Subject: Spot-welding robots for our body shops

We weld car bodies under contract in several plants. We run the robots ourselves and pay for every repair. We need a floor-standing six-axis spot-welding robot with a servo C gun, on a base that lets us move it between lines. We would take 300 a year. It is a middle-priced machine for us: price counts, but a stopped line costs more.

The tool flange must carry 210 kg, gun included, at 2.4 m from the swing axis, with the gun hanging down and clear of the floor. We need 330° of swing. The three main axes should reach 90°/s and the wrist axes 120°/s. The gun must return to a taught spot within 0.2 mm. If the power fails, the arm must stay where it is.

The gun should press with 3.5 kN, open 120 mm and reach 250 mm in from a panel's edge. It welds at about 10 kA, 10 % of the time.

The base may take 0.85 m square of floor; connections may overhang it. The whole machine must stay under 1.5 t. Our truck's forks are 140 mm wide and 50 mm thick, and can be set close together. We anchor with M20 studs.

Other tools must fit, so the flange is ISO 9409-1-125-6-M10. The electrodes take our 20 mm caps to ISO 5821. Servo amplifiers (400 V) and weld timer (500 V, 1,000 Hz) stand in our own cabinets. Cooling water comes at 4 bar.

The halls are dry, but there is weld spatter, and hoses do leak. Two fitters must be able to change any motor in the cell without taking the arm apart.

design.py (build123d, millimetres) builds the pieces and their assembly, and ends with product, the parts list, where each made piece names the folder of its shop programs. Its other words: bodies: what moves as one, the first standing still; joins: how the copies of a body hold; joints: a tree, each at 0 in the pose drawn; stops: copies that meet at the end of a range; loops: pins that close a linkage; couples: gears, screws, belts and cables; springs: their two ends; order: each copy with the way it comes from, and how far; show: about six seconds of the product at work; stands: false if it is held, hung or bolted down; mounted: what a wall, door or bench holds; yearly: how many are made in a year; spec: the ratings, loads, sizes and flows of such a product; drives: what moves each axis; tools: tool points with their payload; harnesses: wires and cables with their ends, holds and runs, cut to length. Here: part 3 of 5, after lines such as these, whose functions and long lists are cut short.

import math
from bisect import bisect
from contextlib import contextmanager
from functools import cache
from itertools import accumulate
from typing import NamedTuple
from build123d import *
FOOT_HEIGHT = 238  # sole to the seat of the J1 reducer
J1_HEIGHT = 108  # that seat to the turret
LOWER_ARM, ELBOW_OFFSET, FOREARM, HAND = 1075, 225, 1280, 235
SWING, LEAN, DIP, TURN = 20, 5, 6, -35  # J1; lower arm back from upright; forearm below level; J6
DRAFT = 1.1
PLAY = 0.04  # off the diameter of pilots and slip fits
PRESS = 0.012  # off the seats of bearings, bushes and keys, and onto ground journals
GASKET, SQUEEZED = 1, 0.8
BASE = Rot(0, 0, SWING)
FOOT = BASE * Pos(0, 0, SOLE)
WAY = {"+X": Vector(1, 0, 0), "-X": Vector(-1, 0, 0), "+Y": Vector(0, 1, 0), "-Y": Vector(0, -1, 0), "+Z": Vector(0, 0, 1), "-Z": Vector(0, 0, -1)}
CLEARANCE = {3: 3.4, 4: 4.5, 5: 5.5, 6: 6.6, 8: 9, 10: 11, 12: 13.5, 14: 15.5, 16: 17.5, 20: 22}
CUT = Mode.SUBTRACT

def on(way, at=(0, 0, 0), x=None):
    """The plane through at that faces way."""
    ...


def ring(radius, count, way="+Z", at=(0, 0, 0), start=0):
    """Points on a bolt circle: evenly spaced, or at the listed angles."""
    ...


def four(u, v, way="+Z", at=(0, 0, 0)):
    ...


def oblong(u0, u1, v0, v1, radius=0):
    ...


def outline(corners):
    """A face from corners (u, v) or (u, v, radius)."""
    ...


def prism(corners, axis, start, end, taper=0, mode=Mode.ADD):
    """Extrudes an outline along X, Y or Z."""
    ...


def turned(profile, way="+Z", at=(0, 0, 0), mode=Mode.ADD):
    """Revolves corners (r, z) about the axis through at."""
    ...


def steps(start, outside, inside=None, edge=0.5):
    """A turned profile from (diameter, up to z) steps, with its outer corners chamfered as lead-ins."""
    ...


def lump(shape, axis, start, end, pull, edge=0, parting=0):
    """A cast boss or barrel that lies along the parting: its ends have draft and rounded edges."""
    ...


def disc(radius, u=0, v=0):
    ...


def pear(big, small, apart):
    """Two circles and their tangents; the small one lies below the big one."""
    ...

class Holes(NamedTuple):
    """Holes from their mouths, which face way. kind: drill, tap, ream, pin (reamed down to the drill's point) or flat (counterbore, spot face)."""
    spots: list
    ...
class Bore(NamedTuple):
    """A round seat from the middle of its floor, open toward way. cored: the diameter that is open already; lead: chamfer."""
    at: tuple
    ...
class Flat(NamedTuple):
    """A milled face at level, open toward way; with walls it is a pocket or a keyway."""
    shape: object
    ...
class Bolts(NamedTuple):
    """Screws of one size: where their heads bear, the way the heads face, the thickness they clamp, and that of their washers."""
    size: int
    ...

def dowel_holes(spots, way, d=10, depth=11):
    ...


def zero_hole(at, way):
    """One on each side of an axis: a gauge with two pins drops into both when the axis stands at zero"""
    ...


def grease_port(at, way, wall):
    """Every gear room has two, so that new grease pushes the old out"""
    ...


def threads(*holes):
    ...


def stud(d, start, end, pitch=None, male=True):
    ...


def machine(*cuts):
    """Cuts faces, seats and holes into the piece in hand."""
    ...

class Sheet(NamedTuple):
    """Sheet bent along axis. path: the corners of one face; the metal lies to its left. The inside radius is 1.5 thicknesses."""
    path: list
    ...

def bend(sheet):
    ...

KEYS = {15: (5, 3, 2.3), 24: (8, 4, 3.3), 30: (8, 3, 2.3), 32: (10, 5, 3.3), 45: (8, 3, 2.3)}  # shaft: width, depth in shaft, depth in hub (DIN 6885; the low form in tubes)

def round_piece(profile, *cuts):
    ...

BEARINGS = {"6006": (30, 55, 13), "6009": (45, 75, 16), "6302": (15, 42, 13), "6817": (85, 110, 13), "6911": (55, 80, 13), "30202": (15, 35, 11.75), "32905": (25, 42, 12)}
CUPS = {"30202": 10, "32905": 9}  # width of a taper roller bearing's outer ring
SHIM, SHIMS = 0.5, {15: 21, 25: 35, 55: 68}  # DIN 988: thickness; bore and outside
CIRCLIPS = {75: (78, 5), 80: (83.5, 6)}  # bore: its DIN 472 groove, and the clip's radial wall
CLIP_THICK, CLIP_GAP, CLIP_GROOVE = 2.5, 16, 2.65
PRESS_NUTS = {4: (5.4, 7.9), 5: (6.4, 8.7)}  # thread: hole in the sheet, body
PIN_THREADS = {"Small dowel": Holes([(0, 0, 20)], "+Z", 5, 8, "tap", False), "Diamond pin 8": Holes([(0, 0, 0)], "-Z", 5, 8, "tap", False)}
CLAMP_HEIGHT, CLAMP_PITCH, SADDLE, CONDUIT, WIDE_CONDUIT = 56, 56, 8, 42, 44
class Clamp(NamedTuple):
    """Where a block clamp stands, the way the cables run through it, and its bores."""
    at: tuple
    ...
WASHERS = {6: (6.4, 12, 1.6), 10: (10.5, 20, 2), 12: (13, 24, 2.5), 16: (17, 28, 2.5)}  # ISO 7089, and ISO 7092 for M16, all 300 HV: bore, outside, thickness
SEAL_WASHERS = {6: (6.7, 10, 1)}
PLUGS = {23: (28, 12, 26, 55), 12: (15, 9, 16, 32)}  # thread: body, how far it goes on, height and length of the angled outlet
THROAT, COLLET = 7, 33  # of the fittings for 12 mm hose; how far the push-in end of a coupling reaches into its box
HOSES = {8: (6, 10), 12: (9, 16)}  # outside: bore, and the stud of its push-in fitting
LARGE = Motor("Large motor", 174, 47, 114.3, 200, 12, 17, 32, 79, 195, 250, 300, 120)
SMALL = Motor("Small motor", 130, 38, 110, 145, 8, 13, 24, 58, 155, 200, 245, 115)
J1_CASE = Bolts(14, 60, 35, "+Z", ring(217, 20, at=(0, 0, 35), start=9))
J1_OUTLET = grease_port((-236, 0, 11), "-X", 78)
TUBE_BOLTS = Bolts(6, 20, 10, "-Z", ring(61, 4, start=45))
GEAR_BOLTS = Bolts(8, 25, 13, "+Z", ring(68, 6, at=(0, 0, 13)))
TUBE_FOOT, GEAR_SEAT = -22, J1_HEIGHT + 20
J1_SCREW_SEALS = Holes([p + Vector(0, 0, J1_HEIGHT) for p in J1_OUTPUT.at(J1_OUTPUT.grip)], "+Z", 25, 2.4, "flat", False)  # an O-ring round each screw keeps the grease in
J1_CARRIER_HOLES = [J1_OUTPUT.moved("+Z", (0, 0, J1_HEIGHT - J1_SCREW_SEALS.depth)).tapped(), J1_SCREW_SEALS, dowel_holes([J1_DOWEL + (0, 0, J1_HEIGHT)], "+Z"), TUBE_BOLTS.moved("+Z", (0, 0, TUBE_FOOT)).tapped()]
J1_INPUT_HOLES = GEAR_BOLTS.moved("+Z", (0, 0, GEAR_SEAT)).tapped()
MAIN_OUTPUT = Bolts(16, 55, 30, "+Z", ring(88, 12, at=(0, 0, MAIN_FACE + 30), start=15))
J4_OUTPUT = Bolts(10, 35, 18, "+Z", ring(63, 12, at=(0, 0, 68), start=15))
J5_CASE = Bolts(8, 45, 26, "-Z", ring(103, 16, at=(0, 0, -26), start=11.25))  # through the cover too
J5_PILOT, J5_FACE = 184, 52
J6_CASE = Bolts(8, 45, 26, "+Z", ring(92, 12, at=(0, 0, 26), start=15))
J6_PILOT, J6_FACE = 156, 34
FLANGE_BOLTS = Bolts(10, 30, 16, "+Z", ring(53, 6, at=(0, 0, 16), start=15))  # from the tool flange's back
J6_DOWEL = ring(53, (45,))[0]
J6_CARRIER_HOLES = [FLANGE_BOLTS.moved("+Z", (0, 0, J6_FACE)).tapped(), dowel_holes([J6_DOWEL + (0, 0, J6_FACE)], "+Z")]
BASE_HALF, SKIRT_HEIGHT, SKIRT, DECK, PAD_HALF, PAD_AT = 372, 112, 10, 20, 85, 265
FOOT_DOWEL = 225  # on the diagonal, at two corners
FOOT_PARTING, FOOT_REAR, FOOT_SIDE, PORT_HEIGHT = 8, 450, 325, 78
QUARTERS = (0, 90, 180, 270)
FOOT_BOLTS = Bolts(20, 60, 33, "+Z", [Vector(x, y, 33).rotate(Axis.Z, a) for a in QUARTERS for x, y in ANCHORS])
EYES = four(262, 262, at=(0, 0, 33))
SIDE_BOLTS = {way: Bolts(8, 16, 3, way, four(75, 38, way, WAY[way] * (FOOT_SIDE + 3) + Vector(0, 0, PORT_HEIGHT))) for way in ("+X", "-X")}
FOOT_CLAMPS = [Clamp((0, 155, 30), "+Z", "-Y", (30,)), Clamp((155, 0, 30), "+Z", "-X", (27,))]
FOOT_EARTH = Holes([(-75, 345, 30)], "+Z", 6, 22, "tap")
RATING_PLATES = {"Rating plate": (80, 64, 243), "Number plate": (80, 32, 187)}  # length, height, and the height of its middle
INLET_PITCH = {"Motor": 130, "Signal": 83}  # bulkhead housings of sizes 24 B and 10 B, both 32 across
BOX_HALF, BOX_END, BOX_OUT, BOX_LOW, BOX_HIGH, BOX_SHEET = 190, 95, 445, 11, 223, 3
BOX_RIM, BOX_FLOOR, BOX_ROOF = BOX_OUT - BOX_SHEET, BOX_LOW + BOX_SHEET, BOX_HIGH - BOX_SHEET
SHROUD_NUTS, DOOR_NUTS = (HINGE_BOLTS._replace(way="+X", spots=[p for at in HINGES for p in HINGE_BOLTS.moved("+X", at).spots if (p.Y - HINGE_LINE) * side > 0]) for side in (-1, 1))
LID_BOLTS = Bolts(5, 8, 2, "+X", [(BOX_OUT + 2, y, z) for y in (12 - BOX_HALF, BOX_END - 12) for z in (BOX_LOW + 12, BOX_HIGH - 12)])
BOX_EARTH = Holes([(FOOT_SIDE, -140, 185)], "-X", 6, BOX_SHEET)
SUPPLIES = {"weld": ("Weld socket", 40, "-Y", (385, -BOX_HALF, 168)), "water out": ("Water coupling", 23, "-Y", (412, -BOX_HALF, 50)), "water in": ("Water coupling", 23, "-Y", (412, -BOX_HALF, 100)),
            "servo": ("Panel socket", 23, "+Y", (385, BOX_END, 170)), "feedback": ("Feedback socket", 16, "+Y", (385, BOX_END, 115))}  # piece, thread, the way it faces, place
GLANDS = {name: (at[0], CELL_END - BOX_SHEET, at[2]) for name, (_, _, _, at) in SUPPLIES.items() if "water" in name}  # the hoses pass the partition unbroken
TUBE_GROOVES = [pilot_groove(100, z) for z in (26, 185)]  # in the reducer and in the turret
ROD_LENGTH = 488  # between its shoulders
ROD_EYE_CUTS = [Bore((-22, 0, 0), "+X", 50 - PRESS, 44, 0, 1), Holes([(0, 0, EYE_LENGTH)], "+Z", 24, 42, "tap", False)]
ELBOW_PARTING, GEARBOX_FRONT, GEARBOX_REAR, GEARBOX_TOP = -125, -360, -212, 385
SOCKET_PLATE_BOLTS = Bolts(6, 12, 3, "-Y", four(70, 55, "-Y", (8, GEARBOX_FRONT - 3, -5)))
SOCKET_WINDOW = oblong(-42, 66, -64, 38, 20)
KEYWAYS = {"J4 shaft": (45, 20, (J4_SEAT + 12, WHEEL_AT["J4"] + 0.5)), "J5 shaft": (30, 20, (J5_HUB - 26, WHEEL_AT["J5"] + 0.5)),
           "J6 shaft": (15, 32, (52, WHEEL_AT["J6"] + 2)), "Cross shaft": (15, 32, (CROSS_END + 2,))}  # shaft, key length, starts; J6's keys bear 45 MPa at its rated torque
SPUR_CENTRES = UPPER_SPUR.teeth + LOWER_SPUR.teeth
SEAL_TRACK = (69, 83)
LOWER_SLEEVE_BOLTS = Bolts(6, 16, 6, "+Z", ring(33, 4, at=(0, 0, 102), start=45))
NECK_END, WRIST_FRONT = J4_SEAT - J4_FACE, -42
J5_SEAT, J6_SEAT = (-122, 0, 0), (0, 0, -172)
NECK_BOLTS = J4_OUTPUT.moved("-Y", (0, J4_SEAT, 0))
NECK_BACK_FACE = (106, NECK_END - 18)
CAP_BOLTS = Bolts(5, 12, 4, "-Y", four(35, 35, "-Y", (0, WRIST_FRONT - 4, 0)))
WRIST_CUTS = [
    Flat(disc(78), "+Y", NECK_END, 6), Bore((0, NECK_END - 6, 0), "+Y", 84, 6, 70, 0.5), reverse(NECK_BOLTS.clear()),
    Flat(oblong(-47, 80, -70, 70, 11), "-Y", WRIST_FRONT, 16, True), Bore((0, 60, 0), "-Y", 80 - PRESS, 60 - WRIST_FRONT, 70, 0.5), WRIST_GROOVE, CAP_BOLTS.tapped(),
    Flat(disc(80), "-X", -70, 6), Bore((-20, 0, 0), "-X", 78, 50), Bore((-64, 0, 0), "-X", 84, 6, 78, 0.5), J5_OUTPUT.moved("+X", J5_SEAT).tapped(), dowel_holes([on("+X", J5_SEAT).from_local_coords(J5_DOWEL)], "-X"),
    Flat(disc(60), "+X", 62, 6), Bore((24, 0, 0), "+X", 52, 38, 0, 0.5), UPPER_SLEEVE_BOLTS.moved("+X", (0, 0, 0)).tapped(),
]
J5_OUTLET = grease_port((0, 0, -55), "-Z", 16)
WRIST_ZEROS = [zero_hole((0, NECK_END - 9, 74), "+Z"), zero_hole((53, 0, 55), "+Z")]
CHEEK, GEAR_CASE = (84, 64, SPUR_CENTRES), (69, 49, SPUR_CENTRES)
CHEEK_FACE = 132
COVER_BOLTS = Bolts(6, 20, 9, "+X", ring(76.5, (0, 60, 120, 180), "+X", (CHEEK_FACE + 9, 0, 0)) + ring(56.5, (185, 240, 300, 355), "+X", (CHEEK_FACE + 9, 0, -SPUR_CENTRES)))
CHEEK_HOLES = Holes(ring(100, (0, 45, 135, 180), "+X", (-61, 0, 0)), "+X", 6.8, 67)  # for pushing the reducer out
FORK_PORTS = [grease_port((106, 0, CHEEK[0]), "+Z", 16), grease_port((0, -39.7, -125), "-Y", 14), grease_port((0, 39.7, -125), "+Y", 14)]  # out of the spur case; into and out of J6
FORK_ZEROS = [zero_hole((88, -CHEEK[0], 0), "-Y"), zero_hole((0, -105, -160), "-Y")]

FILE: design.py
FORK_CUTS = [
    Flat(disc(120), "-X", J5_SEAT[0], 7), Bore((-68, 0, 0), "-X", J5_PILOT, 54, 174, 1), J5_CASE.moved("+X", J5_SEAT).tapped(),
    Flat(oblong(-88, 88, -176, 88), "+X", CHEEK_FACE, 7), Flat(pear(*GEAR_CASE), "+X", 96, 36, True), Bore((SEAL_TRACK[1], 0, 0), "+X", 110 - PRESS, 13, 90, 0.5), Bore((70, 0, 0), "+X", 100, 13, 90, 0.8),
    Bore((10, 0, -SPUR_CENTRES), "+X", 52, 86, 0, 0.5), LOWER_SLEEVE_BOLTS.moved("+X", (0, 0, -SPUR_CENTRES)).tapped(), COVER_BOLTS.tapped(),
    Flat(disc(110), "-Z", J6_SEAT[2], 7), Bore((0, 0, -150), "-Z", J6_PILOT, 22, 0, 1), Bore((0, 0, -112), "-Z", 54, 38), J6_CASE.moved("-Z", J6_SEAT).tapped(),
]
J5_COVER = [(0, 5), (72, 5), (75, 0), (112.5, 0), (113, 0.5), (113, 8), (111, 10), (93, 10), (86, 20, 8), (0, 20)]  # its hollow leads the grease from the plug to the reducer's windows
J5_COVER_CUTS = [Holes(ring(103, 16, at=(0, 0, 10), start=11.25), "+Z", CLEARANCE[8], 10), grease_port((0, 45, 20), "+Z", 15)]
GEAR_COVER_EDGE = 6
GEAR_COVER_PLUG = (CHEEK_FACE + 16, 0, -55)
FORK_CLAMP = Clamp((CHEEK_FACE + 16, 0, -112), "+X", "+Y", (WIDE_CONDUIT,))
GEAR_COVER_CUTS = [FORK_CLAMP.bolts().tapped(), COVER_BOLTS.sunk(7), COVER_BOLTS.clear(), Holes([GEAR_COVER_PLUG], "+X", 10, 16, "tap"),
                   Holes([(CHEEK_FACE, 0, z) for z in (0, -SPUR_CENTRES)], "-X", 26, 6, "flat", False)]
FLANGE_THICK = HAND + J6_SEAT[2] - J6_FACE
TOOL_FLANGE = steps(0, [(160, FLANGE_THICK)], [(60, FLANGE_THICK - 8), (80, FLANGE_THICK)], 1)  # ISO 9409-1-125-6-M10
TOOL_HOLES = Holes(ring(62.5, 6, at=(0, 0, FLANGE_THICK)), "+Z", 10, 21, "tap", False)
TOOL_FLANGE_CUTS = [FLANGE_BOLTS.sunk(FLANGE_THICK - 16), FLANGE_BOLTS.clear(), TOOL_HOLES, dowel_holes([(0, 62.5, FLANGE_THICK)], "+Z", depth=10), dowel_holes([J6_DOWEL], "-Z")]
FLANGE_ZERO = zero_hole((0, 80, 9), "+Y")
HOSE_ARM_BOLTS = NECK_BOLTS._replace(length=40, grip=24, spots=[p for p in NECK_BOLTS.at(-6) if p.X > 55])
HOSE_ARM = Sheet([(190, NECK_BACK_FACE[1] - 70), (190, NECK_BACK_FACE[1]), (53, NECK_BACK_FACE[1])], 6, "Z", -102, 31)
HOSE_CLAMP = Clamp((190, NECK_BACK_FACE[1] - 52, -60), "+X", "-Y", (WIDE_CONDUIT,))


@cache
def wrist_outside():
    with BuildPart() as part:
        lump(disc(55), "X", -60, 66, "Z")
        lump(disc(77), "X", -75, -48, "Z")
        turned([(0, 0), (50, 0), (50, NECK_END - 10), (0, NECK_END - 10)], "+Y")
        lump(disc(74), "Y", NECK_END - 23, NECK_END + 5, "Z")
        lump([(-52, -47), (44, -47, 10), (47, 0), (44, 47, 10), (-52, 47)], "Y", WRIST_FRONT - 5, 0, "Z")
    return part.part


@cache
def wrist_room():
    with BuildPart() as part:
        prism(disc(35), "Y", -65, NECK_END + 10)
    return part.part


def make_wrist_body():
    with BuildPart() as part:
        add(wrist_outside())
        add(wrist_room(), mode=CUT)
        turned(oblong(NECK_BACK_FACE[0] / 2, 80, NECK_BACK_FACE[1] - 10, NECK_BACK_FACE[1]), "+Y", mode=CUT)
        machine(*WRIST_CUTS, J5_OUTLET, *WRIST_ZEROS)
    return part.part


def make_wrist_cap():
    with BuildPart() as part:
        prism(oblong(-45, 45, -45, 45, 10), "Y", WRIST_FRONT - 4, WRIST_FRONT)
        machine(CAP_BOLTS.clear())
    return part.part


@cache
def fork_outside():
    with BuildPart() as part:
        lump(disc(114), "X", J5_SEAT[0] - 5.5, -61, "Y", 5)
        lump(pear(*CHEEK), "X", 74, CHEEK_FACE + 5, "Y", 4)
        lump(disc(105), "Z", J6_SEAT[2] - 5.5, -138, "Y", 4)
        lump([(-78, -70), (-62, -140, 20), (0, -166, 80), (62, -140, 20), (78, -70)], "X", -114, -63, "Y", 12)  # the reducer's cheek runs into the base
        lump([(-42, -150), (42, -150), (33, 35 - SPUR_CENTRES, 34), (-33, 35 - SPUR_CENTRES, 34)], "X", -36, 90, "Y", 8)  # hump over the last mitre pair
    return part.part


@cache
def fork_room():
    with BuildPart() as part:
        turned(steps(-135, [(174, -55), (90, 145)], edge=0), "+X")
        prism(pear(GEAR_CASE[0] - 4, GEAR_CASE[1] - 4, SPUR_CENTRES), "X", 100, 145)
        prism(disc(22, 0, -SPUR_CENTRES), "X", 13, 145)
        turned(steps(-185, [(J6_PILOT - 8, -154), (46, -115)], edge=0))
    return part.part


def make_fork():
    with BuildPart() as part:
        add(fork_outside())
        add(fork_room(), mode=CUT)
        machine(*FORK_ZEROS, *FORK_CUTS, CHEEK_HOLES, *FORK_PORTS)
    return part.part


def make_j5_cover():
    return round_piece(J5_COVER, *J5_COVER_CUTS)


def make_gear_cover():
    with BuildPart() as part:
        prism(pear(*CHEEK), "X", CHEEK_FACE, CHEEK_FACE + 16)
        fillet(part.edges().group_by(Axis.X)[-1], GEAR_COVER_EDGE)
        machine(*GEAR_COVER_CUTS)
    return part.part


def make_gasket(outer, inner, axis, face, bolts):
    """Under a cover"""
    ends = sorted((face, face + GASKET * WAY[bolts.way].dot(WAY["+" + axis])))
    with BuildPart() as part:
        prism(outer, axis, *ends)
        prism(inner, axis, *ends, mode=CUT)
        machine(bolts.clear())
    return part.part


def make_cap_gasket():
    return make_gasket(oblong(-44, 44, -44, 44, 10), disc(40), "Y", WRIST_FRONT, CAP_BOLTS)


def make_cover_gasket():
    return make_gasket(pear(*CHEEK), pear(*GEAR_CASE), "X", CHEEK_FACE, COVER_BOLTS)


def make_plate_gasket():
    return make_gasket(oblong(-74, 90, -76, 62, 8), SOCKET_WINDOW, "Y", GEARBOX_FRONT, SOCKET_PLATE_BOLTS)


def make_tool_flange():
    return round_piece(TOOL_FLANGE, *TOOL_FLANGE_CUTS, FLANGE_ZERO)


def make_hose_arm():
    with BuildPart() as part:
        bend(HOSE_ARM)
        prism([(53, 31, 3), (53, -31, 3), (80, -31, 20), (140, -102, 20), (200, -102), (200, -18), (145, -18, 20), (85, 31, 20)], "Y", 0, NECK_END, mode=Mode.INTERSECT)
        machine(HOSE_ARM_BOLTS.clear(), HOSE_CLAMP.bolts().tapped(6))
    return part.part


# ---------------------------------------------------------------- welding gun, from the tool flange
GAP, PLATE, GUN_ARM = 70, 15, 25  # half the room between the side plates, their thickness, half the fixed arm's
TIP_X, UPPER_TIP, LOWER_TIP, OPENING = 152, -1113, -1160, 100
SIDES = {"-Y": -1, "+Y": 1}
SIDE_PLATE = [(-85, -2, 3), (-99, -282, 15), (-211, -290, 25), (-266, -340, 20), (-266, -392, 6), (-236, -405, 14), (-236, -498, 14), (-266, -510, 6), (-266, -560, 20), (-209, -612, 40),
              (-196, -782, 12), (80, -782, 58), (80, -690, 60), (58, -595, 60), (112, -525, 50), (218, -510, 10), (218, -305, 10), (92, -305, 12), (85, -2, 3)]
PLATE_WINDOW = oblong(-153, -41, -644, -552, 16)
HUB_Z, PIN_AT = -423, (-110, -720)
DOWELS = (-58, 58)  # beside the arm's pin: they take the electrodes' moment


def side_bolts(size, length, grip, spots, head=GAP + PLATE):
    """The same screws from both sides of the gun."""
    return {way: Bolts(size, length, grip, way, [(x, side * head, z) for x, z in spots]) for way, side in SIDES.items()}


HANGER_BOLTS = side_bolts(10, 35, PLATE, [(x, -16) for x in (-62, -16, 16, 62)])
ACTUATOR_BOLTS = side_bolts(12, 35, PLATE, [(TIP_X + x, z) for x in (-26, 26) for z in (-364, -490)])
TRANSFORMER_BOLTS = side_bolts(10, 30, PLATE, [(-79, HUB_Z + 79), (-79, HUB_Z - 79), (-165, -493), (-165, -330)])
ARM_BOLTS = side_bolts(12, 90, 70, [(PIN_AT[0] + x, PIN_AT[1] + z) for x in (-62, 62) for z in (-36, 36)], GAP + PLATE + 10)
STAY_BOLTS = side_bolts(10, 30, PLATE, [(-252, -362), (-252, -540), (79, HUB_Z + 79), (79, HUB_Z - 79)])
HANGER_PINS, ACTUATOR_PINS = [(x, -16) for x in (-39, 39)], [(TIP_X + x, -444) for x in (-26, 26)]  # dowels locate the plates on the adapter, and the actuator between the plates


def pin_seats(pins):
    return [dowel_holes([(x, side * GAP, z) for x, z in pins], way, 8, 9) for way, side in SIDES.items()]


ADAPTER_BOLTS = Bolts(10, 50, 32, "-Z", ring(62.5, 6, at=(0, 0, -32)))
ADAPTER = oblong(-85, 85, -GAP, GAP, 4)
ADAPTER_CUTS = [Flat(outline(oblong(-100, 100, -85, 85, 12)) - disc(40 - PLAY / 2), "+Z", 0, 6, True), Holes([(0, -62.5, 0)], "+Z", 10, 12, "ream", False), ADAPTER_BOLTS.clear(),
                *(b.tapped() for b in HANGER_BOLTS.values()), *pin_seats(HANGER_PINS)]
PLATE_FACE = -GAP - PLATE
FLANGE_CLAMP = Clamp((55, GAP + PLATE, -70), "+Y", "+X", (WIDE_CONDUIT,))
FLANGE_CLAMP_HOLES = Holes([(p.X, PLATE_FACE, p.Z) for p in FLANGE_CLAMP.bolts().spots], "-Y", 6, PLATE, "tap")
SIDE_PLATE_CUTS = [
    *(Bore((x, -GAP, z), "-Y", d, PLATE, 0, 1) for x, z, d in ((0, -58, 46), (-41, -160, 36), (41, -160, 36), (0, -263, 46), (30, -716, 48), (*PIN_AT, 50.2))),
    *(Bore((PIN_AT[0] + x, -GAP, PIN_AT[1]), "-Y", 20.1, PLATE, 0, 1) for x in DOWELS),
    Bore((0, -GAP, HUB_Z), "-Y", 124, PLATE, 0, 8), Flat(PLATE_WINDOW, "-Y", -GAP, PLATE, True),
    *(b["-Y"].clear() for b in (HANGER_BOLTS, ACTUATOR_BOLTS, TRANSFORMER_BOLTS, STAY_BOLTS)),
    Holes(ARM_BOLTS["-Y"].at(10), "-Y", 16, PLATE),  # clear of the screws, which are live
    Holes([(x, PLATE_FACE, z) for x, z in ((-11, -584), (18, -554), (18, -590), (-153, -535), (-122, -535))], "-Y", 9, PLATE),
    Holes([(x, PLATE_FACE, z) for x, z in HANGER_PINS + ACTUATOR_PINS], "-Y", 8, PLATE, "ream"), Holes(four(26, 36, "-Y", (30, PLATE_FACE, -716)), "-Y", 5, PLATE),
    Flat(disc(123, 0, HUB_Z) - disc(119, 0, HUB_Z), "-Y", PLATE_FACE + 0.5, 0.5, True),  # the line round the hub
]
STAY = steps(-GAP, [(20, GAP)])
STAY_HOLES = [Holes([(0, 0, side * GAP)], way, 10, 18, "tap", False) for way, side in (("+Z", 1), ("-Z", -1))]
ARM_DOWEL = steps(-GAP - PLATE + 0.5, [(20, GAP + PLATE - 0.5)], edge=1)
ARM_PIN = steps(-GAP - PLATE - 10, [(50, GAP + PLATE + 10)], edge=1)
LINK_BOLTS = Bolts(10, 30, 12, "+Y", [(-178, GUN_ARM + 12, z) for z in (-536, -560, -626, -650)])
BAR_BOLTS = Bolts(10, 35, 15, "+X", [(20, y, -548) for y in (-13, 13)])
SHUNT_BOLTS = [Bolts(8, 25, 15, "-X", [(5, y, -754) for y in (-14, 14)]), Bolts(8, 80, 68, "+X", [(TIP_X + 32, y, -754) for y in (-17, 17)])]
INSULATOR_BOLTS = Bolts(6, 40, 28, "+Z", four(24, 19, at=(TIP_X, 0, -700)))
HOLDER = oblong(TIP_X - 36, TIP_X + 32, -28, 28, 4)
MOVING_HOLDER = [(TIP_X - 36, -728), (TIP_X - 36, -800, 10), (TIP_X - 22, -825, 3), (TIP_X + 22, -825, 3), (TIP_X + 32, -800, 10), (TIP_X + 32, -728)]
STRAP_BOLTS = Bolts(10, 30, 8, "+Z", [(x, 0, -1298) for x in (-40, 10, 60)])
GUARD_BOLTS = Bolts(6, 12, 2, "-Z", [(x, 0, -1387) for x in (10, 150)])
HOSE_CLIPS = [(-262, GUN_ARM, -900), (-262, GUN_ARM, -1250), (-60, GUN_ARM, -1375)]
FIXED_ARM = [(-200, -612, 8), (-200, -707, 20), (-276, -715, 45), (-276, -1385, 60), (182, -1385, 4), (182, -1345), (90, -1345, 11), (90, -1306, 12), (-139, -1306, 55), (-139, -800, 70),
             (-28, -785, 10), (-28, -664, 10), (-156, -664, 12), (-156, -612, 8)]
ARM_POCKET = [(-232, -805, 12), (-232, -1362, 25), (-35, -1362, 12), (-35, -1328, 12), (-185, -1328, 45), (-185, -805, 12)]
STRIP = 3
STRIPS = {"Upper strip": ([(-231, -806, 11), (-231, -1059), (-186, -1059), (-186, -806, 11)], [(-208, -830), (-208, -1035)]),
          "Lower strip": ([(-231, -1061), (-231, -1361, 24), (-36, -1361, 11), (-36, -1329, 11), (-186, -1329, 46), (-186, -1061)], [(-208, -1085), (-208, -1230), (-150, -1345), (-55, -1345)])}  # outline, screws
STRIP_BOLTS = {name: side_bolts(4, 10, STRIP, spots, GUN_ARM)["-Y"] for name, (_, spots) in STRIPS.items()}
FIXED_ARM_CUTS = [
    Flat(ARM_POCKET, "-Y", STRIP - GUN_ARM, STRIP, True), *(b.tapped() for b in STRIP_BOLTS.values()),
    Flat(ARM_POCKET, "+Y", GUN_ARM - 8, 8, True), Bore((PIN_AT[0], GUN_ARM, PIN_AT[1]), "-Y", 50.1, 2 * GUN_ARM, 0, 1),
    LINK_BOLTS._replace(spots=LINK_BOLTS.spots[2:]).tapped(), Holes(HOSE_CLIPS, "+Y", 5, 12, "tap", False),
]
FIXED_ARM_JIG = [Holes([(PIN_AT[0] + x, -GUN_ARM, PIN_AT[1]) for x in DOWELS], "-Y", 20.25, 2 * GUN_ARM), ARM_BOLTS["-Y"].tapped(2 * GUN_ARM), STRAP_BOLTS.tapped(), GUARD_BOLTS.tapped()]
FIXED_HOLDER = [(-62, -1288, 3), (-62, -1306), (90.5, -1306, 10.5), (90.5, -1345, 12), (182, -1345), (182, -1288, 4)]
TIP_GUARD = Sheet([(-30, -1309), (-30, -1387), (30, -1387), (30, -1350)], 2, "X", -20, 182)


def water_ways(face, way):
    """An electrode's socket, with the seat of its lance and the two ports: in through the lance, back round it"""
    def at(depth, y=0):
        return Vector(TIP_X, y, face) - WAY[way] * depth

    ports = [at(27, 28), at(47, 28)]
    return [Holes([at(0)], way, 20, 20, "ream", False), Holes([at(20)], way, 10, 12, "flat", False), Holes([at(32)], way, 6.1, 19, "flat", False),
            Holes(ports, "+Y", 10, 10, "tap", False), Holes(ports, "+Y", 5, 28, "drill", False)]


MOVING_WATER, FIXED_WATER = water_ways(-825, "-Z"), water_ways(-1288, "+Z")
MOVING_HOLDER_CUTS = [*MOVING_WATER, INSULATOR_BOLTS.tapped(), SHUNT_BOLTS[1].clear()]
FIXED_HOLDER_CUTS = [*FIXED_WATER, STRAP_BOLTS.sunk(10), STRAP_BOLTS.clear()]
INSULATOR_CUTS = [Holes([(TIP_X, 0, -700)], "+Z", 20, 28, "tap"), INSULATOR_BOLTS.clear()]
LANCE_ROOT, LANCE_GAP = -42, 2
CAP_REACH = 12  # from the end of an electrode to the tip of its cap


def electrode(length, collar):
    """From the holder's face; the end is the 1:10 taper of ISO 5821 for a 20 mm cap."""
    return [(4.5, -19), (9.5, -19), (10.02, -18), (10.02, 0), (14, 0), (14, collar), (10, collar + 4), (10, length - 12), (7.5, length - 10), (7, length), (4.5, length)]


UPPER_LENGTH, LOWER_LENGTH = -825 - UPPER_TIP - CAP_REACH, LOWER_TIP + 1288 - CAP_REACH
UPPER_ELECTRODE, LOWER_ELECTRODE = electrode(UPPER_LENGTH, 184), electrode(LOWER_LENGTH, 24)


def make_gun_adapter():
    with BuildPart() as part:
        prism(ADAPTER, "Z", -32, 6)
        machine(*ADAPTER_CUTS)
    return part.part

def make_side_plate():
    with BuildPart() as part:
        prism(SIDE_PLATE, "Y", PLATE_FACE, -GAP)
        machine(*SIDE_PLATE_CUTS, FLANGE_CLAMP_HOLES)
    return part.part


def make_stay():
    return round_piece(STAY, *STAY_HOLES)


def seat_cuts(thick):
    return [Bore((0, 0, 0), "+Z", 50.2, thick), Holes(four(62, 36, at=(0, 0, thick)), "+Z", CLEARANCE[12], thick)]


ARM_SEAT = oblong(-79, 79, -52, 52, 8)
SPACER_CUTS = [*seat_cuts(GAP - GUN_ARM), Holes([(x, 0, GAP - GUN_ARM) for x in DOWELS], "+Z", 20.25, GAP - GUN_ARM)]


def make_arm_spacer():
    with BuildPart() as part:
        prism(ARM_SEAT, "Z", 0, GAP - GUN_ARM)
        machine(*SPACER_CUTS)
    return part.part


def make_clamp_pad():
    with BuildPart() as part:
        prism(ARM_SEAT, "Z", 0, 10)
        machine(*seat_cuts(10))
    return part.part


def make_arm_dowel():
    return round_piece(ARM_DOWEL)


def make_arm_pin():
    return round_piece(ARM_PIN)


def make_fixed_arm():
    with BuildPart() as part:
        prism(FIXED_ARM, "Y", -GUN_ARM, GUN_ARM)
        machine(*FIXED_ARM_CUTS, *FIXED_ARM_JIG)
    return part.part


def make_strip(name):
    with BuildPart() as part:
        prism(STRIPS[name][0], "Y", -GUN_ARM, STRIP - GUN_ARM)
        machine(STRIP_BOLTS[name].clear())
    return part.part


ARM_LINK, SHUNT_BAR = oblong(-200, -156, -663, -523, 4), oblong(-25, 25, -772, -526, 4)


def make_arm_link():
    with BuildPart() as part:
        prism(ARM_LINK, "Y", GUN_ARM, GUN_ARM + 12)
        machine(LINK_BOLTS.clear())
    return part.part


def make_shunt_bar():
    with BuildPart() as part:
        prism(SHUNT_BAR, "X", 5, 20)
        machine(BAR_BOLTS.clear(), SHUNT_BOLTS[0].clear())
    return part.part


SHUNT_ENDS, SHUNT_THICK, SHUNT_ROOT = (20, TIP_X - 36), 14, -736


def make_shunt_foils():
    def loop(outer, inner, end):
        left, right = SHUNT_ENDS
        sides = [[(left + t, end), (left + t, -615 - t, (right - left) / 2 - t), (right - t, -615 - t, (right - left) / 2 - t), (right - t, end)] for t in (outer, inner)]
        return outline(sides[0] + sides[1][::-1]).outer_wire()

    gaps = [loop(t - 0.03, t + 0.03, SHUNT_ROOT + 0.5) for t in (SHUNT_THICK * k / 20 for k in range(1, 20))]
    with BuildPart() as part:
        prism(Face(loop(0, SHUNT_THICK, SHUNT_ROOT), gaps), "Y", -25, 25)
    return part.part


def make_shunt_end(which):
    """The foils, press-welded to a block and tapped."""
    left = SHUNT_ENDS[which] - which * SHUNT_THICK
    with BuildPart() as part:
        prism(oblong(left, left + SHUNT_THICK, SHUNT_ROOT - 36, SHUNT_ROOT), "Y", -25, 25)
        machine(SHUNT_BOLTS[which].tapped(SHUNT_THICK))
    return part.part


def make_rod_insulator():
    with BuildPart() as part:
        prism(HOLDER, "Z", -728, -700)
        machine(*INSULATOR_CUTS)
    return part.part


def make_moving_holder():
    with BuildPart() as part:
        prism(MOVING_HOLDER, "Y", -28, 28)
        machine(*MOVING_HOLDER_CUTS)
    return part.part


def make_fixed_holder():
    with BuildPart() as part:
        prism(FIXED_HOLDER, "Y", -28, 28)
        machine(*FIXED_HOLDER_CUTS)
    return part.part


def make_upper_electrode():
    return round_piece(UPPER_ELECTRODE)


def make_lower_electrode():
    return round_piece(LOWER_ELECTRODE)


def make_lance(length):
    """Leads the water to the cap"""
    return round_piece(steps(LANCE_ROOT, [(6, length - LANCE_GAP)], [(4, length - LANCE_GAP)], 0))


def make_cap():
    """ISO 5821 F0 20 x 22."""
    return round_piece([(7.44, -9), (10, -9), (10, CAP_REACH, 7), (0, CAP_REACH), (0, 2), (6.89, 2)])


def make_tip_guard():
    with BuildPart() as part:
        bend(TIP_GUARD)
        prism(oblong(88, 190, -1350, -1300), "Y", -35, 0, mode=CUT)
        machine(GUARD_BOLTS.clear())
    return part.part


GUN_CLAMP = Clamp((-175, 76, -250), "+Y", "+Z", (27,))
TRANSFORMER_HOLES = [GUN_CLAMP.bolts().tapped(), *(b.tapped() for b in TRANSFORMER_BOLTS.values()), LINK_BOLTS._replace(spots=LINK_BOLTS.spots[:2]).tapped(), BAR_BOLTS.tapped()]
TRANSFORMER_PORTS = [Holes([(-150, y, -175) for y in (-30, 30)], "+Z", 16, 10, "tap", False), Holes([(-120, 48, -520), (-75, 48, -520)], "-Z", 10, 10, "tap", False)]
WELD_TERMINALS = (-244, 0, -190)
SERVO_SOCKET, FEEDBACK_SOCKET = (TIP_X + 25, 78, -270), (TIP_X - 15, 72, -200)


def make_transformer():
    with BuildPart() as part:
        prism(oblong(-228, 5, -520, -290, 8), "Y", -GAP, GAP)
        prism(oblong(-228, -60, -300, -175, 8), "Y", -62, 62)
        prism(oblong(-217, -133, -267, -233, 4), "Y", 0, GUN_CLAMP.at[1])  # pad for the cable's strain relief
        prism(oblong(-262, -205, -320, -190, 8), "Y", -45, 45)  # primary's terminal box
        prism(oblong(-200, -156, -574, -520), "Y", -GUN_ARM, GUN_ARM)  # secondary lugs
        prism(oblong(-40, 5, -574, -510), "Y", -GUN_ARM, GUN_ARM)
        machine(*TRANSFORMER_HOLES, *TRANSFORMER_PORTS)
    return part.part


def make_actuator():
    with BuildPart() as part:
        prism(oblong(TIP_X - 55, TIP_X + 55, -55, 55, 8), "Z", -310, -75)
        prism(oblong(TIP_X - 55, TIP_X + 62, -GAP, GAP, 6), "Z", -507, -308)
        for z in (-135, -198, -280):  # seams between brake, motor and bearing housing
            prism(outline(oblong(TIP_X - 56, TIP_X + 56, -56, 56)) - outline(oblong(TIP_X - 54, TIP_X + 54, -54, 54, 7)), "Z", z, z + 1.5, mode=CUT)
        for (x, y, z), thread in ((SERVO_SOCKET, 23), (FEEDBACK_SOCKET, 12)):
            prism(disc(thread / 2, x, z), "Y", 50, y)
        machine(Holes([(TIP_X, 0, -507)], "-Z", 32, 200), *(b.tapped() for b in ACTUATOR_BOLTS.values()), *pin_seats(ACTUATOR_PINS))
    return part.part


def make_actuator_encoder():
    with BuildPart() as part:
        prism(oblong(TIP_X - 54, TIP_X + 54, -54, 54, 8), "Z", -75, -36)
        chamfer(part.edges().group_by(Axis.Z)[-1], 2)
    return part.part


def make_actuator_rod():
    return round_piece(steps(-22, [(20, 0), (31.95, 292)]))


def make_hose_clip():
    with BuildPart() as part:
        prism(oblong(-7, 27, -7, 7, 2), "Z", 0, 3)
        prism(oblong(12, 24, -7, 7), "Z", 3, 8)
        prism(oblong(12, 24, -3, 3), "Z", 3, 5.5, mode=CUT)
        machine(Holes([(0, 0, 3)], "+Z", 5.5, 3))
    return part.part


# ---------------------------------------------------------------- list of pieces
YELLOW, GREY, BLACK = "#f2c800 paint", "#b4b8c0 paint", "black paint"
IRON, CAST_ALU, MILD, C45, GEAR_STEEL = "ductile iron", "aluminium A356", "mild steel S235", "steel C45", "case-hardening steel 16MnCr5"
MADE = [
    (MILD, "#9aa0a8 paint", "Deck, Front skirt, Side skirt, Pad"),
    (IRON, GREY, "Foot"),
    (IRON, YELLOW, "Turret, Lower arm, Balancer can"),
    (CAST_ALU, YELLOW, "Elbow housing, Forearm, Wrist body, Fork"),
    (MILD, BLACK, "Connector panel, Hood, Side cover, Supply box, Supply lid, J1 guard, J2 guard, Cable mast, Tail bracket, Socket plate"),
    (MILD, BLACK, "Box plate, Box frame, Box partition, Box shroud, Door rim, Box door, Cable guard"),
    (MILD, "#a89858 zinc steel", "Conduit bracket"),
    (MILD, YELLOW, "Arm cover, Balancer lid, Balancer head, Cable bridge, Wrist cap, Hose arm, Tip guard"),
    ("aluminium 6061-T6", YELLOW, "J5 cover, Gear cover"),
    (C45, "blackened steel", "Cable tube, Piston, Rod eye, Upper sleeve, Lower sleeve, Tool flange"),
    ("alloy steel 42CrMo4", YELLOW, "Trunnion pin, Crank pin"),
    ("alloy steel 42CrMo4", "chrome", "Balancer rod"),
    ("alloy steel 42CrMo4", "steel", "J4 shaft, J5 shaft, J6 shaft, Cone spacer, Cup spacer, Cross spacer"),
    (GEAR_STEEL, "steel", "Centre gear, J1 pinion, J4 pinion, J5 pinion, J6 pinion, J4 wheel, J5 wheel, J6 wheel, J5 drive gear, J6 drive gear, Cross shaft, Large mitre gear, Small mitre gear, Upper spur, Lower spur"),
    ("spring steel", "blackened steel", "Outer spring, Inner spring, Core spring"),
    ("rubber NBR", "black rubber", "Cap gasket, Cover gasket, Plate gasket, Lid gasket"),
    ("aluminium 5052-H32", "aluminium", "Upper strip, Lower strip"),
    ("aluminium 7075-T6", "aluminium", "Gun adapter, Side plate, Fixed arm, Stay"),
    ("copper", "copper", "Arm link, Shunt bar, Moving holder, Fixed holder, Upper electrode, Lower electrode"),  # holders and electrodes are CuCr1Zr
    ("brass C260", "brass", "Upper lance, Lower lance"),
    ("phenolic laminate", "black plastic", "Arm spacer, Clamp pad"),
    ("phenolic laminate", "white plastic", "Arm pin, Arm dowel, Rod insulator"),
    ("FR4", "green plastic", "Encoder board"),
]
pieces = {name: {"folder": name.lower().replace(" ", "_"), "material": material, "finish": finish} for material, finish, names in MADE for name in names.split(", ")}
pieces["Balancer rod"]["threads"] = stud(24, (0, 0, -6), (0, 0, -36)) + stud(24, (0, 0, ROD_LENGTH + 30), (0, 0, ROD_LENGTH + 54))
pieces["Rod eye"]["threads"] = threads(ROD_EYE_CUTS[1])


def buy(piece, name, grams, finish="steel", material="steel", **more):
    pieces[piece] = {"bought": name, "grams": grams, "finish": finish, "material": material, **more}


for motor, rating, holds, masses in ((LARGE, "4.5 kW 30 N m", 35, (16500, 6500, 4200, 800)), (SMALL, "2.5 kW 12 N m", 14, (7000, 2800, 1900, 700))):
    unit = f"AC servo motor 400 V {rating} 4000 rpm with thermistor, absolute encoder and 24 V brake of {holds} N m"
    buy(f"{motor.name} stator", unit, masses[0], BLACK, threads=stud(23, motor.power() - (12, 0, 0), motor.power(), 1))
    buy(f"{motor.name} rotor", unit, masses[1], threads=threads(motor.end_hole()))
    buy(f"{motor.name} brake", unit, masses[2], BLACK)
    buy(f"{motor.name} encoder", unit, masses[3], "black plastic", "aluminium", threads=stud(12, motor.signal() - (9, 0, 0), motor.signal(), 1))
RATIO = {"J1": 37, "J2": 215, "J3": 215, "J4": 70, "J5": 70, "J6": 70}  # of the reducers alone
for prefix, unit, masses, finish, carrier_holes in (
    ("J1", "hollow cycloidal reducer 472 mm, 4900 N m, 1:37, with main bearings and seal", (50000, 55000, 8000), YELLOW, J1_CARRIER_HOLES),
    ("Arm", "cycloidal reducer 325 mm, 4900 N m, 1:215, with main bearings and seal", (18000, 37000, 900), "blackened steel", [MAIN_OUTPUT.tapped()]),
    ("J4", "hollow cycloidal reducer 180 mm, built to order for this wrist, 1360 N m, 1:70, with main bearings and seal", (4600, 6800, 900), BLACK, [J4_OUTPUT.tapped()]),
    ("J5", "cycloidal reducer 226 mm, 1360 N m, 1:70, with main bearings and seal", (5000, 9000, 650), YELLOW, []),
    ("J6", "cycloidal reducer 206 mm, 780 N m, 1:70, with main bearings and seal", (3600, 6200, 220), YELLOW, J6_CARRIER_HOLES),
):
    buy(f"{prefix} reducer case", unit, masses[0], finish, threads=threads(J1_OUTLET) if prefix == "J1" else [])
    buy(f"{prefix} reducer carrier", unit, masses[1], YELLOW if prefix == "J1" else "blackened steel", threads=threads(*carrier_holes))
    buy(f"{prefix} reducer input", unit, masses[2], threads=threads(J1_INPUT_HOLES) if prefix == "J1" else [])
for name, (bore, outside, width) in BEARINGS.items():
    for which, share in (("inner", 0.35), ("outer", 0.65)):
        kind = f"taper roller bearing {name}" if name in CUPS else f"sealed ball bearing {name}-2RS"
        buy(f"Bearing {name} {which}", f"{kind}, {bore} x {outside} x {width}", round(share * (outside**2 - bore**2) * width / 240))
ACTUATOR = "roller screw servo actuator 400 V 1.5 kW, 5 kN, 160 mm, anti-rotation, with brake and absolute encoder"
buy("Actuator", ACTUATOR, 15000, YELLOW, "aluminium", threads=threads(*(b.tapped() for b in ACTUATOR_BOLTS.values()))
    + stud(23, Vector(SERVO_SOCKET) - (0, 12, 0), SERVO_SOCKET, 1) + stud(12, Vector(FEEDBACK_SOCKET) - (0, 9, 0), FEEDBACK_SOCKET, 1))
buy("Actuator encoder", ACTUATOR, 700, "#3c3648 plastic", "aluminium")
buy("Actuator rod", ACTUATOR, 1900, "chrome", threads=stud(20, (0, 0, 0), (0, 0, -22)))
buy("Transformer", "MFDC welding transformer 500 V 1000 Hz 100 kVA with rectifier, thermostat and water manifold", 26000, "#dfe0e2 paint", "aluminium", threads=threads(*TRANSFORMER_HOLES, *TRANSFORMER_PORTS))
SHUNT = "laminated copper shunt 640 mm2"
buy("Shunt foils", SHUNT, 1570, "copper", "copper", flexible=True)
buy("Shunt fixed end", SHUNT, 210, "copper", "copper", threads=threads(SHUNT_BOLTS[0].tapped(SHUNT_THICK)))
buy("Shunt moving end", SHUNT, 210, "copper", "copper", threads=threads(SHUNT_BOLTS[1].tapped(SHUNT_THICK)))
buy("Cap", "electrode cap ISO 5821 F0 20 x 22", 35, "copper", "copper")
for size, (_, thread) in HOSES.items():
    buy(f"Hose fitting {size}", f"push-in fitting M{thread} with its seal, for {size} mm hose", 2 * size, "brass", "brass", threads=stud(thread, (0, 0, 0), (0, 0, -7)))
buy("Hose clip", "screw-on cable tie mount M5", 3, "black plastic", "PA6")
buy("Lip seal 50", "shaft seal DIN 3760 A 50 x 72 x 8", 30, "black rubber", "rubber NBR")
buy("Lip seal 58", "shaft seal DIN 3760 A 58 x 80 x 8", 35, "black rubber", "rubber NBR")
buy("Lip seal 80", "shaft seal DIN 3760 A 80 x 100 x 7", 40, "black rubber", "rubber NBR")
for size, (bore, outside, thick) in SEAL_WASHERS.items():
    buy(f"Seal washer M{size}", f"bonded seal washer {bore} x {outside} x {thick}", round((outside**2 - bore**2) * thick / 200, 1))
for bore, outside in SHIMS.items():
    buy(f"Shim {bore}", f"shim ring DIN 988 {bore} x {outside} x {SHIM}, chosen in steps of 0.1 for the backlash", round((outside**2 - bore**2) * SHIM / 160, 1))
for bore, (groove, wall) in CIRCLIPS.items():
    buy(f"Circlip {bore}", f"internal circlip {bore} x {CLIP_THICK} without lugs, for a DIN 472 groove", round((groove - wall) * wall * CLIP_THICK / 44), material="spring steel", flexible=True)
for size in PRESS_NUTS:
    buy(f"Press nut M{size}", f"self-clinching nut M{size} for 3 mm sheet", 1, "zinc steel", threads=stud(size, (0, 0, 0), (0, 0, 5), male=False))
buy("Earth stud", "press-in earth stud M6 with serrated lock nut", 9)
buy("Earth bolt", "screw-in earth stud M6 with serrated collar and lock nut", 10, threads=stud(6, (0, 0, 3), (0, 0, -5)))
buy("Bush", "self-lubricating bronze bush 40 x 50 r6 x 30", 180, "bronze", "bronze")
buy("Grease plug", "screw plug DIN 908 M10", 8, YELLOW, threads=stud(10, (0, 0, 0), (0, 0, -8)))
buy("Flush plug", "headless screw plug M10 x 8 with sealant on its thread", 4, YELLOW, threads=stud(10, (0, 0, 0), (0, 0, -8)))
buy("Painted washer M16", "hardened washer 17 x 28 x 2.5", 8, YELLOW)
buy("Eye bolt", "eye bolt DIN 580 M20", 450, GREY, threads=stud(20, (0, 0, 0), (0, 0, -26)))
buy("Buffer", "polyurethane stop buffer 40 x 20 with M16 stud", 80, "black rubber", "steel", threads=stud(16, (0, 0, 0), (0, 0, -19)))
buy("Power plug", "angled M23 power plug, 6 pins, 630 V 28 A", 150, "dark grey paint", "zinc", threads=stud(23, (0, 0, -12), (0, 0, 0), 1, False))
buy("Signal plug", "angled M12 plug, 8 pins, screened", 35, "black plastic", "zinc", threads=stud(12, (0, 0, -9), (0, 0, 0), 1, False))
for which, rating in (("Motor", "24 B, modular, 500 V, 12 pins of 40 A, 30 of 16 A and two earth terminals"), ("Signal", "10 B, 250 V, 42 pins of 10 A")):
    buy(f"{which} inlet", f"heavy-duty bulkhead connector size {rating}", 2 * INLET_PITCH[which], "grey paint", "aluminium")
    buy(f"{which} insert", f"heavy-duty bulkhead connector size {rating}", INLET_PITCH[which], "grey plastic", "PC")
buy("Battery box", "battery box with lid and four C cells, 6 V", 420, "black plastic", "ABS")
buy("Weld socket", "bulkhead socket M40 for the welding supply, 690 V 135 A, 2 poles, earth and 2 pilot pins", 330, "dark grey paint", "aluminium", threads=stud(40, (0, 0, 0), (0, 0, -17), 1.5))
for piece, name, thread, grams in (
    ("Panel socket", "bulkhead power socket M23, 6 pins, 630 V", 23, 70), ("Feedback socket", "bulkhead signal socket M16, 5 pins and screen", 16, 30), ("Tool socket", "bulkhead signal socket M23, 5 pins and screen", 23, 60),
    ("Water coupling", "bulkhead water coupling M23 for 12 mm hose, with stop cock and elbow", 23, 380), ("Hose gland", "cable gland M20 for 12 mm", 20, 35), ("Blanking plug", "blanking plug M23", 23, 45),
):
    buy(piece, name, grams, "nickel", "brass", threads=stud(thread, (0, 0, 0), (0, 0, -17), 1.5))
buy("Spare cover", "cover with seal for a spare connector opening, 80 x 48", 70, "zinc steel", "aluminium")
buy("Hinge", "friction hinge 60 x 36", 55, "stainless steel")
for name, (length, height, _) in RATING_PLATES.items():
    buy(name, f"self-adhesive aluminium plate {length} x {height} x 1", round(length * height / 370), "aluminium", "aluminium")
for thread in (16, 20, 23, 40):
    buy(f"Lock nut M{thread}", f"lock nut M{thread} x 1.5", thread // 2, "nickel", "brass", threads=stud(thread, (0, 0, 0), (0, 0, 5), 1.5, False))
buy("Key 8x20", "parallel key DIN 6885 A 8 x 5 x 20", 6)
buy("Key 5x32", "parallel key DIN 6885 A 5 x 5 x 32", 6)
buy("End washer M8", "shaft end washer 9 x 38 x 4", 33)
buy("End washer M5", "shaft end washer 5.5 x 22 x 3", 8)
buy("Thrust washer", "hardened washer 15 x 28 x 2.5", 9)
buy("Diamond pin 10", "hardened and ground diamond dowel pin 10 p6 x 20", 9)
buy("Diamond pin 8", "hardened and ground diamond dowel pin 8 p6 x 20 with M5 pulling thread", 5, threads=threads(PIN_THREADS["Diamond pin 8"]))
buy("Small dowel", "dowel pin ISO 8735 8 x 20 with M5 pulling thread", 6, threads=threads(PIN_THREADS["Small dowel"]))
buy("Standoff", "self-clinching standoff M3 x 10", 0.6, "zinc steel", threads=stud(3, (0, 0, 10), (0, 0, 0), male=False))
pieces.update({"Piston nut": {"bought": "ISO4032 M24"}, "Dowel": {"bought": "ISO2338 10x20"}})

# ---------------------------------------------------------------- assembly, in the order of the work
places, bodies, joins, order, bench = {}, {"foot": []}, [], [], []


def point(frame, at):
    return list((frame * Pos(Vector(at))).position)


def toward(frame, way):
    return list(Vector(point(frame, WAY[way] if isinstance(way, str) else Vector(way).normalized())) - frame.position)


def seat(frame, way, at=(0, 0, 0), x=None):
    return frame * on(way, at, x).location


def copy(piece, body, *spots, join=None):
    """Places copies of a piece on a body; join: (copy, how)."""
    names = [f"{piece}-{len(places.setdefault(piece, [])) + k + 1}" for k in range(len(spots))]
    places[piece] += spots
    bodies.setdefault(body, []).extend(names)
    joins.extend([name, *join] for name in names if join)
    return names


def put(copies, frame=None, way=None, travel=None):
    (bench[-1] if bench else order).append({"put": copies, **({"from": toward(frame, way), "travel": travel} if way else {})})
    return copies[0]


def fit(piece, body, frame, way=None, travel=None, join=None):
    """One copy, which comes to its place from way."""
    return put(copy(piece, body, frame, join=join), frame, way, travel)


@contextmanager
def group(name, frame, way, travel):
    """What is built on a bench and then fitted as one."""
    bench.append([])
    yield
    order.append({"group": name, "steps": bench.pop()})
    put(["@" + name], frame, way, travel)


def screw(bolts, body, frame, finish="blackened steel", sunk=0, singly=False):
    piece = ("Painted screw" if finish == YELLOW else "Screw") + f" M{bolts.size}x{bolts.length}"
    pieces[piece] = {"bought": f"ISO4762 M{bolts.size}x{bolts.length}", "finish": finish}
    names = copy(piece, body, *(seat(frame, bolts.way, p) for p in bolts.spots))
    for step in [[name] for name in names] if singly else [names]:
        put(step, frame, bolts.way, bolts.length + sunk + 2)


def screw_on_washers(bolts, body, frame, sealed=False, finish="blackened steel", **more):
    """Where the heads would bear on laminate or crush a casting; sealed where the holes lead into grease."""
    piece = ("Seal washer" if sealed else "Painted washer" if finish == YELLOW else "Washer") + f" M{bolts.size}"
    pieces.setdefault(piece, {"bought": f"ISO7089 M{bolts.size}", "finish": finish})
    for at in bolts.spots:
        fit(piece, body, seat(frame, bolts.way, at), "+Z", 16 if sealed else 10)
    screw(bolts._replace(spots=bolts.at(-(SEAL_WASHERS if sealed else WASHERS)[bolts.size][2])), body, frame, finish, **more)


def dowel(at, way, body, frame, into):
    """Half its length stands out toward way."""
    fit("Dowel", body, seat(frame, way, at) * Pos(0, 0, -10), "+Z", 15, (into, "press"))


def diamond_pin(at, body, frame, into, way="+Z"):
    """Clocks a piece that a pilot or a dowel locates: it stands out toward way, and is free toward the frame's origin."""
    fit("Diamond pin 10", body, frame * Plane(at, at, WAY[way]).location * Pos(0, 0, -10), "+Z", 15, (into, "press"))


def flush_plugs(body, frame, *ports):
    for port in ports:
        fit("Flush plug", body, seat(frame, port.way, port.spots[0]) * Pos(0, 0, -2), "+Z", 12)


def press_nuts(bolts, sheet, body="foot", frame=FOOT):
    """Behind a sheet."""
    for at in bolts.at(bolts.grip):
        fit(f"Press nut M{bolts.size}", body, seat(frame, bolts.way, at) * Rot(180, 0, 0), "+Z", 8, (sheet, "press"))


def set_screw(hole, shaft, body, frame):
    length = {4: 6, 6: 10}[hole.d]
    pieces[piece := f"Set screw M{hole.d}x{length}"] = {"bought": f"ISO4026 M{hole.d}x{length}"}
    fit(piece, body, seat(frame, "+Y", (0, shaft / 2 + length, hole.spots[0][2])), "+Z", 14)


def o_ring(bore, body, frame, face, way="+Z"):
    pieces[piece := f"O ring {bore}x3"] = {"bought": f"ORING {bore}x3"}
    fit(piece, body, frame * Pos(0, 0, face - 0.9 * WAY[way].Z), way, 180)


def pilot_ring(groove, body, frame, way):
    bottom, start, end = groove
    o_ring(bottom, body, frame, (start + end) / 2 + 0.9 * WAY[way].Z, way)


def bearing(name, frame, way, travel, inner, outer):
    """inner, outer: the body of each ring and the copy that it is pressed on or into; an outer ring without one floats."""
    put(copy(f"Bearing {name} inner", inner[0], frame, join=(inner[1], "press")) + copy(f"Bearing {name} outer", outer[0], frame, join=outer[1] and (outer[1], "press")), frame, way, travel)


def circlip(groove, body, frame, travel):
    fit(f"Circlip {groove.bore}", body, seat(frame, groove.way, groove.at), "+Z", travel)


def key(shaft_copy, which, body, frame):
    shaft, length, starts = KEYWAYS[shaft_copy.rpartition("-")[0]]
    width, depth, _ = KEYS[shaft]
    fit(f"Key {width}x{length}", body, frame * Pos(shaft / 2 - depth, 0, starts[which]), "+X", 6, (shaft_copy, "press"))


def clamp(block, body, frame, sunk=0):
    sizes = " and ".join(str(bore) for bore in block.bores)
    buy(f"Cable clamp {sizes}", f"block clamp DIN 3015 with rubber insert, {sizes} mm", 90 + 40 * len(block.bores), "black plastic", "PA6")
    name = fit(f"Cable clamp {sizes}", body, frame * block.plane().location, "+Z", 40 + sunk)
    screw(block.bolts(), body, frame, sunk=sunk)
    return name, frame, block


couples, drives, spindles, plugging, plugs, clamps = [], [], [], [], {}, {}


def spindle(name, carried_by, frame, driver, ratio, between, **more):
    """A shaft that turns about the z of frame and follows another joint."""
    spindles.append({"name": name, "type": "hinge", "on": carried_by, "moves": name, "at": list(frame.position), "axis": toward(frame, "+Z")})
    couples.append({"follows": name, "drive": driver, "ratio": ratio, "between": between, **more})


def reducer(prefix, frame, case, carrier, shaft):
    parts = copy(f"{prefix} reducer case", case, frame) + copy(f"{prefix} reducer carrier", carrier, frame) + copy(f"{prefix} reducer input", shaft[0], shaft[1])
    put(parts)
    return [parts[2], parts[1]]


def plug(name, thread, body, frame, socket, at, way, outlet):
    """An angled plug on its socket; notes where its cable leaves."""
    place, (_, goes_on, high, long) = seat(frame, way, at, outlet), PLUGS[thread]
    bench.append(plugging)
    drawn = fit("Power plug" if thread == 23 else "Signal plug", body, place, "+Z", goes_on + 3)
    bench.pop()
    plugs[name] = {"on": socket, "drawn": drawn, "by": "M23 6" if thread == 23 else "M12 8", "at": point(place, (long, 0, high)), "out": toward(place, "+X"), "keyed": "labelled, and cut to reach one socket only"}


# Rated torque is at most the motor's times the ratio times 0.85, or the reducer's if that is less.
RATINGS = {"J1": (4000, 11000, 120), "J2": (4900, 12000, 105), "J3": (4900, 12000, 110), "J4": (1360, 3000, 140), "J5": (1360, 3000, 140), "J6": (735, 1900, 220)}  # N m rated and peak, degrees a second


def servo(axis, motor, body, frame, outlets, pinion=None, phase=0):
    """A motor with its O-ring, its pinion, its screws and its two plugs."""
    shaft, turning = frame * Rot(0, 0, phase), f"{axis} rotor"
    with group(f"{axis} motor", frame, "-Z", 130):
        stator, rotor = copy(f"{motor.name} stator", body, frame) + copy(f"{motor.name} rotor", turning, shaft)
        brake, encoder = copy(f"{motor.name} brake", body, frame) + copy(f"{motor.name} encoder", body, frame)
        put([stator, rotor, brake, encoder])
        o_ring(motor.o_ring, body, frame, 0)
        if pinion:
            end = max(z for _, z in pinion.blank)
            fit(f"{axis} pinion", turning, shaft, "+Z", 80)
            fit("End washer M8", turning, shaft * Pos(0, 0, end), "+Z", 10)
            screw(Bolts(8, 5 * round((end + 20 - motor.shaft_length) / 5), 0, "+Z", [(0, 0, end + 4)]), turning, shaft)
    screw(motor.bolts(), body, frame)
    plug(f"{axis}p", 23, body, frame, stator, motor.power(), "+X", outlets[0])
    plug(f"{axis}e", 12, body, frame, encoder, motor.signal(), "+X", outlets[1])
    rated, peak, speed = RATINGS[axis]
    drives.append({"joint": axis, "by": [stator, rotor], "rated": rated, "peak": peak, "speed": speed, "brake": True, **({"with": "J4"} if axis in ("J5", "J6") else {})})


def bulkhead(piece, thread, body, frame, inside=17, opening=None):
    """inside: its length behind its collar; opening: where the nut comes from in a narrow room."""
    name = fit(piece, body, frame, "+Z", inside + 8)
    nut = copy(f"Lock nut M{thread}", body, frame * Pos(0, 0, -8))
    if opening:
        order.append({"put": nut, "path": [list(Vector(toward(frame, way)) * far) for way, far in (("-Z", inside), (opening, 60))]})
    else:
        put(nut, frame, "-Z", inside + 1)
    return name


# transport base and foot
deck = fit("Deck", "foot", BASE * Pos(0, 0, SKIRT_HEIGHT))
for piece, angles in (("Front skirt", (0, 180)), ("Side skirt", (90, 270))):
    put(copy(piece, "foot", *(BASE * Rot(0, 0, a) * Pos(0, BASE_HALF, 0) * Rot(90, 0, 0) for a in angles), join=(deck, "weld")), BASE, "-Z", 30)
joins += [[f"Front skirt-{a}", f"Side skirt-{b}", "weld"] for a in (1, 2) for b in (1, 2)]
put(copy("Pad", "foot", *(BASE * Rot(0, 0, a) * Pos(PAD_AT, PAD_AT, SKIRT_HEIGHT + DECK) for a in QUARTERS), join=(deck, "weld")), BASE, "+Z", 30)
dowel((FOOT_DOWEL, FOOT_DOWEL, 0), "+Z", "foot", FOOT, "Pad-1")
diamond_pin((-FOOT_DOWEL, -FOOT_DOWEL, 0), "foot", FOOT, "Pad-3")
fit("Foot", "foot", FOOT, "+Z", 50)
screw(FOOT_BOLTS, "foot", FOOT)
put(copy("Eye bolt", "foot", *(FOOT * Pos(p) * Rot(0, 0, 45 + a) for p, a in zip(EYES, QUARTERS))), FOOT, "+Z", 30)
clamps["foot motors"], clamps["foot dress"] = (clamp(c, "foot", FOOT, 180) for c in FOOT_CLAMPS)
foot_earth = fit("Earth bolt", "foot", FOOT * Pos(FOOT_EARTH.spots[0]) * Pos(0, 0, -3), "+Z", 12)
for name, (_, _, z) in RATING_PLATES.items():
    fit(name, "foot", seat(FOOT * Pos(135, 335, FOOT_PARTING) * Rot(0, -DRAFT, 0), "+X", (0, 0, z - FOOT_PARTING)), "+Z", 10, ("Foot-1", "glue"))
with group("supply box", FOOT, "+X", 30):
    supply_box = fit("Supply box", "foot", FOOT)
    partition = fit("Box partition", "foot", FOOT, "+X", 125, (supply_box, "weld"))
    box_floor, box_roof = (fit("Box plate", "foot", FOOT * Pos(0, 0, z), way, 10, (supply_box, "weld")) for z, way in ((BOX_LOW, "-Z"), (BOX_ROOF, "+Z")))
    with group("box frame", FOOT, "+X", 10):
        box_frame = fit("Box frame", "foot", FOOT, join=(supply_box, "weld"))
        press_nuts(LID_BOLTS, box_frame)
    joins += [[box_frame, box_floor, "weld"], [box_frame, box_roof, "weld"], [partition, box_floor, "weld"], [partition, box_frame, "weld"]]
    press_nuts(SHROUD_NUTS, fit("Box shroud", "foot", FOOT, "+Y", 10, (supply_box, "weld")))
    box_earth = fit("Earth stud", "foot", seat(FOOT, "+X", BOX_EARTH.spots[0]), "+Z", 10, (supply_box, "press"))
screw(SIDE_BOLTS["+X"], "foot", FOOT)
glands = {f"{name} gland": {"by": bulkhead("Hose gland", 20, "foot", seat(FOOT, "-Y", at), opening="+X"), "at": point(FOOT, at), "along": toward(FOOT, "+Y")} for name, at in GLANDS.items()}
supplies = {}
for name, (piece, thread, way, at) in SUPPLIES.items():
    frame, (inside, opening) = seat(FOOT, way, at), (COLLET, "+X") if name in GLANDS else (17, None)
    supplies[name] = {"on": bulkhead(piece, thread, "foot", frame, inside, opening), "at": point(frame, (0, 0, -inside)), "out": toward(frame, "-Z")}

# J1
J1 = FOOT * Pos(0, 0, FOOT_HEIGHT) * Rot(0, 0, -SWING)
TUBE = J1 * Pos(0, 0, TUBE_FOOT)
with group("J1 reducer", J1, "+Z", 50):
    put(copy("J1 reducer case", "foot", J1 * Rot(0, 0, SWING)) + copy("J1 reducer carrier", "turret", J1) + copy("J1 reducer input", "J1 gear", J1))
    o_ring(393, "turret", J1, J1_HEIGHT)
    fit("Centre gear", "J1 gear", J1 * Pos(0, 0, GEAR_SEAT), "+Z", 20)
    screw(GEAR_BOLTS, "J1 gear", J1 * Pos(0, 0, GEAR_SEAT))
    with group("cable tube", TUBE, "-Z", 200):
        fit("Cable tube", "turret", TUBE)
        pilot_ring(TUBE_GROOVES[0], "turret", TUBE, "+Z")
    screw(TUBE_BOLTS, "turret", TUBE)
    pilot_ring(TUBE_GROOVES[1], "turret", TUBE, "+Z")
screw(J1_CASE, "foot", J1 * Rot(0, 0, SWING), YELLOW)
flush_plugs("foot", J1 * Rot(0, 0, SWING), J1_OUTLET)
for at in J1_SCREW_SEALS.spots:
    o_ring(19, "turret", J1 * Pos(at), 0)
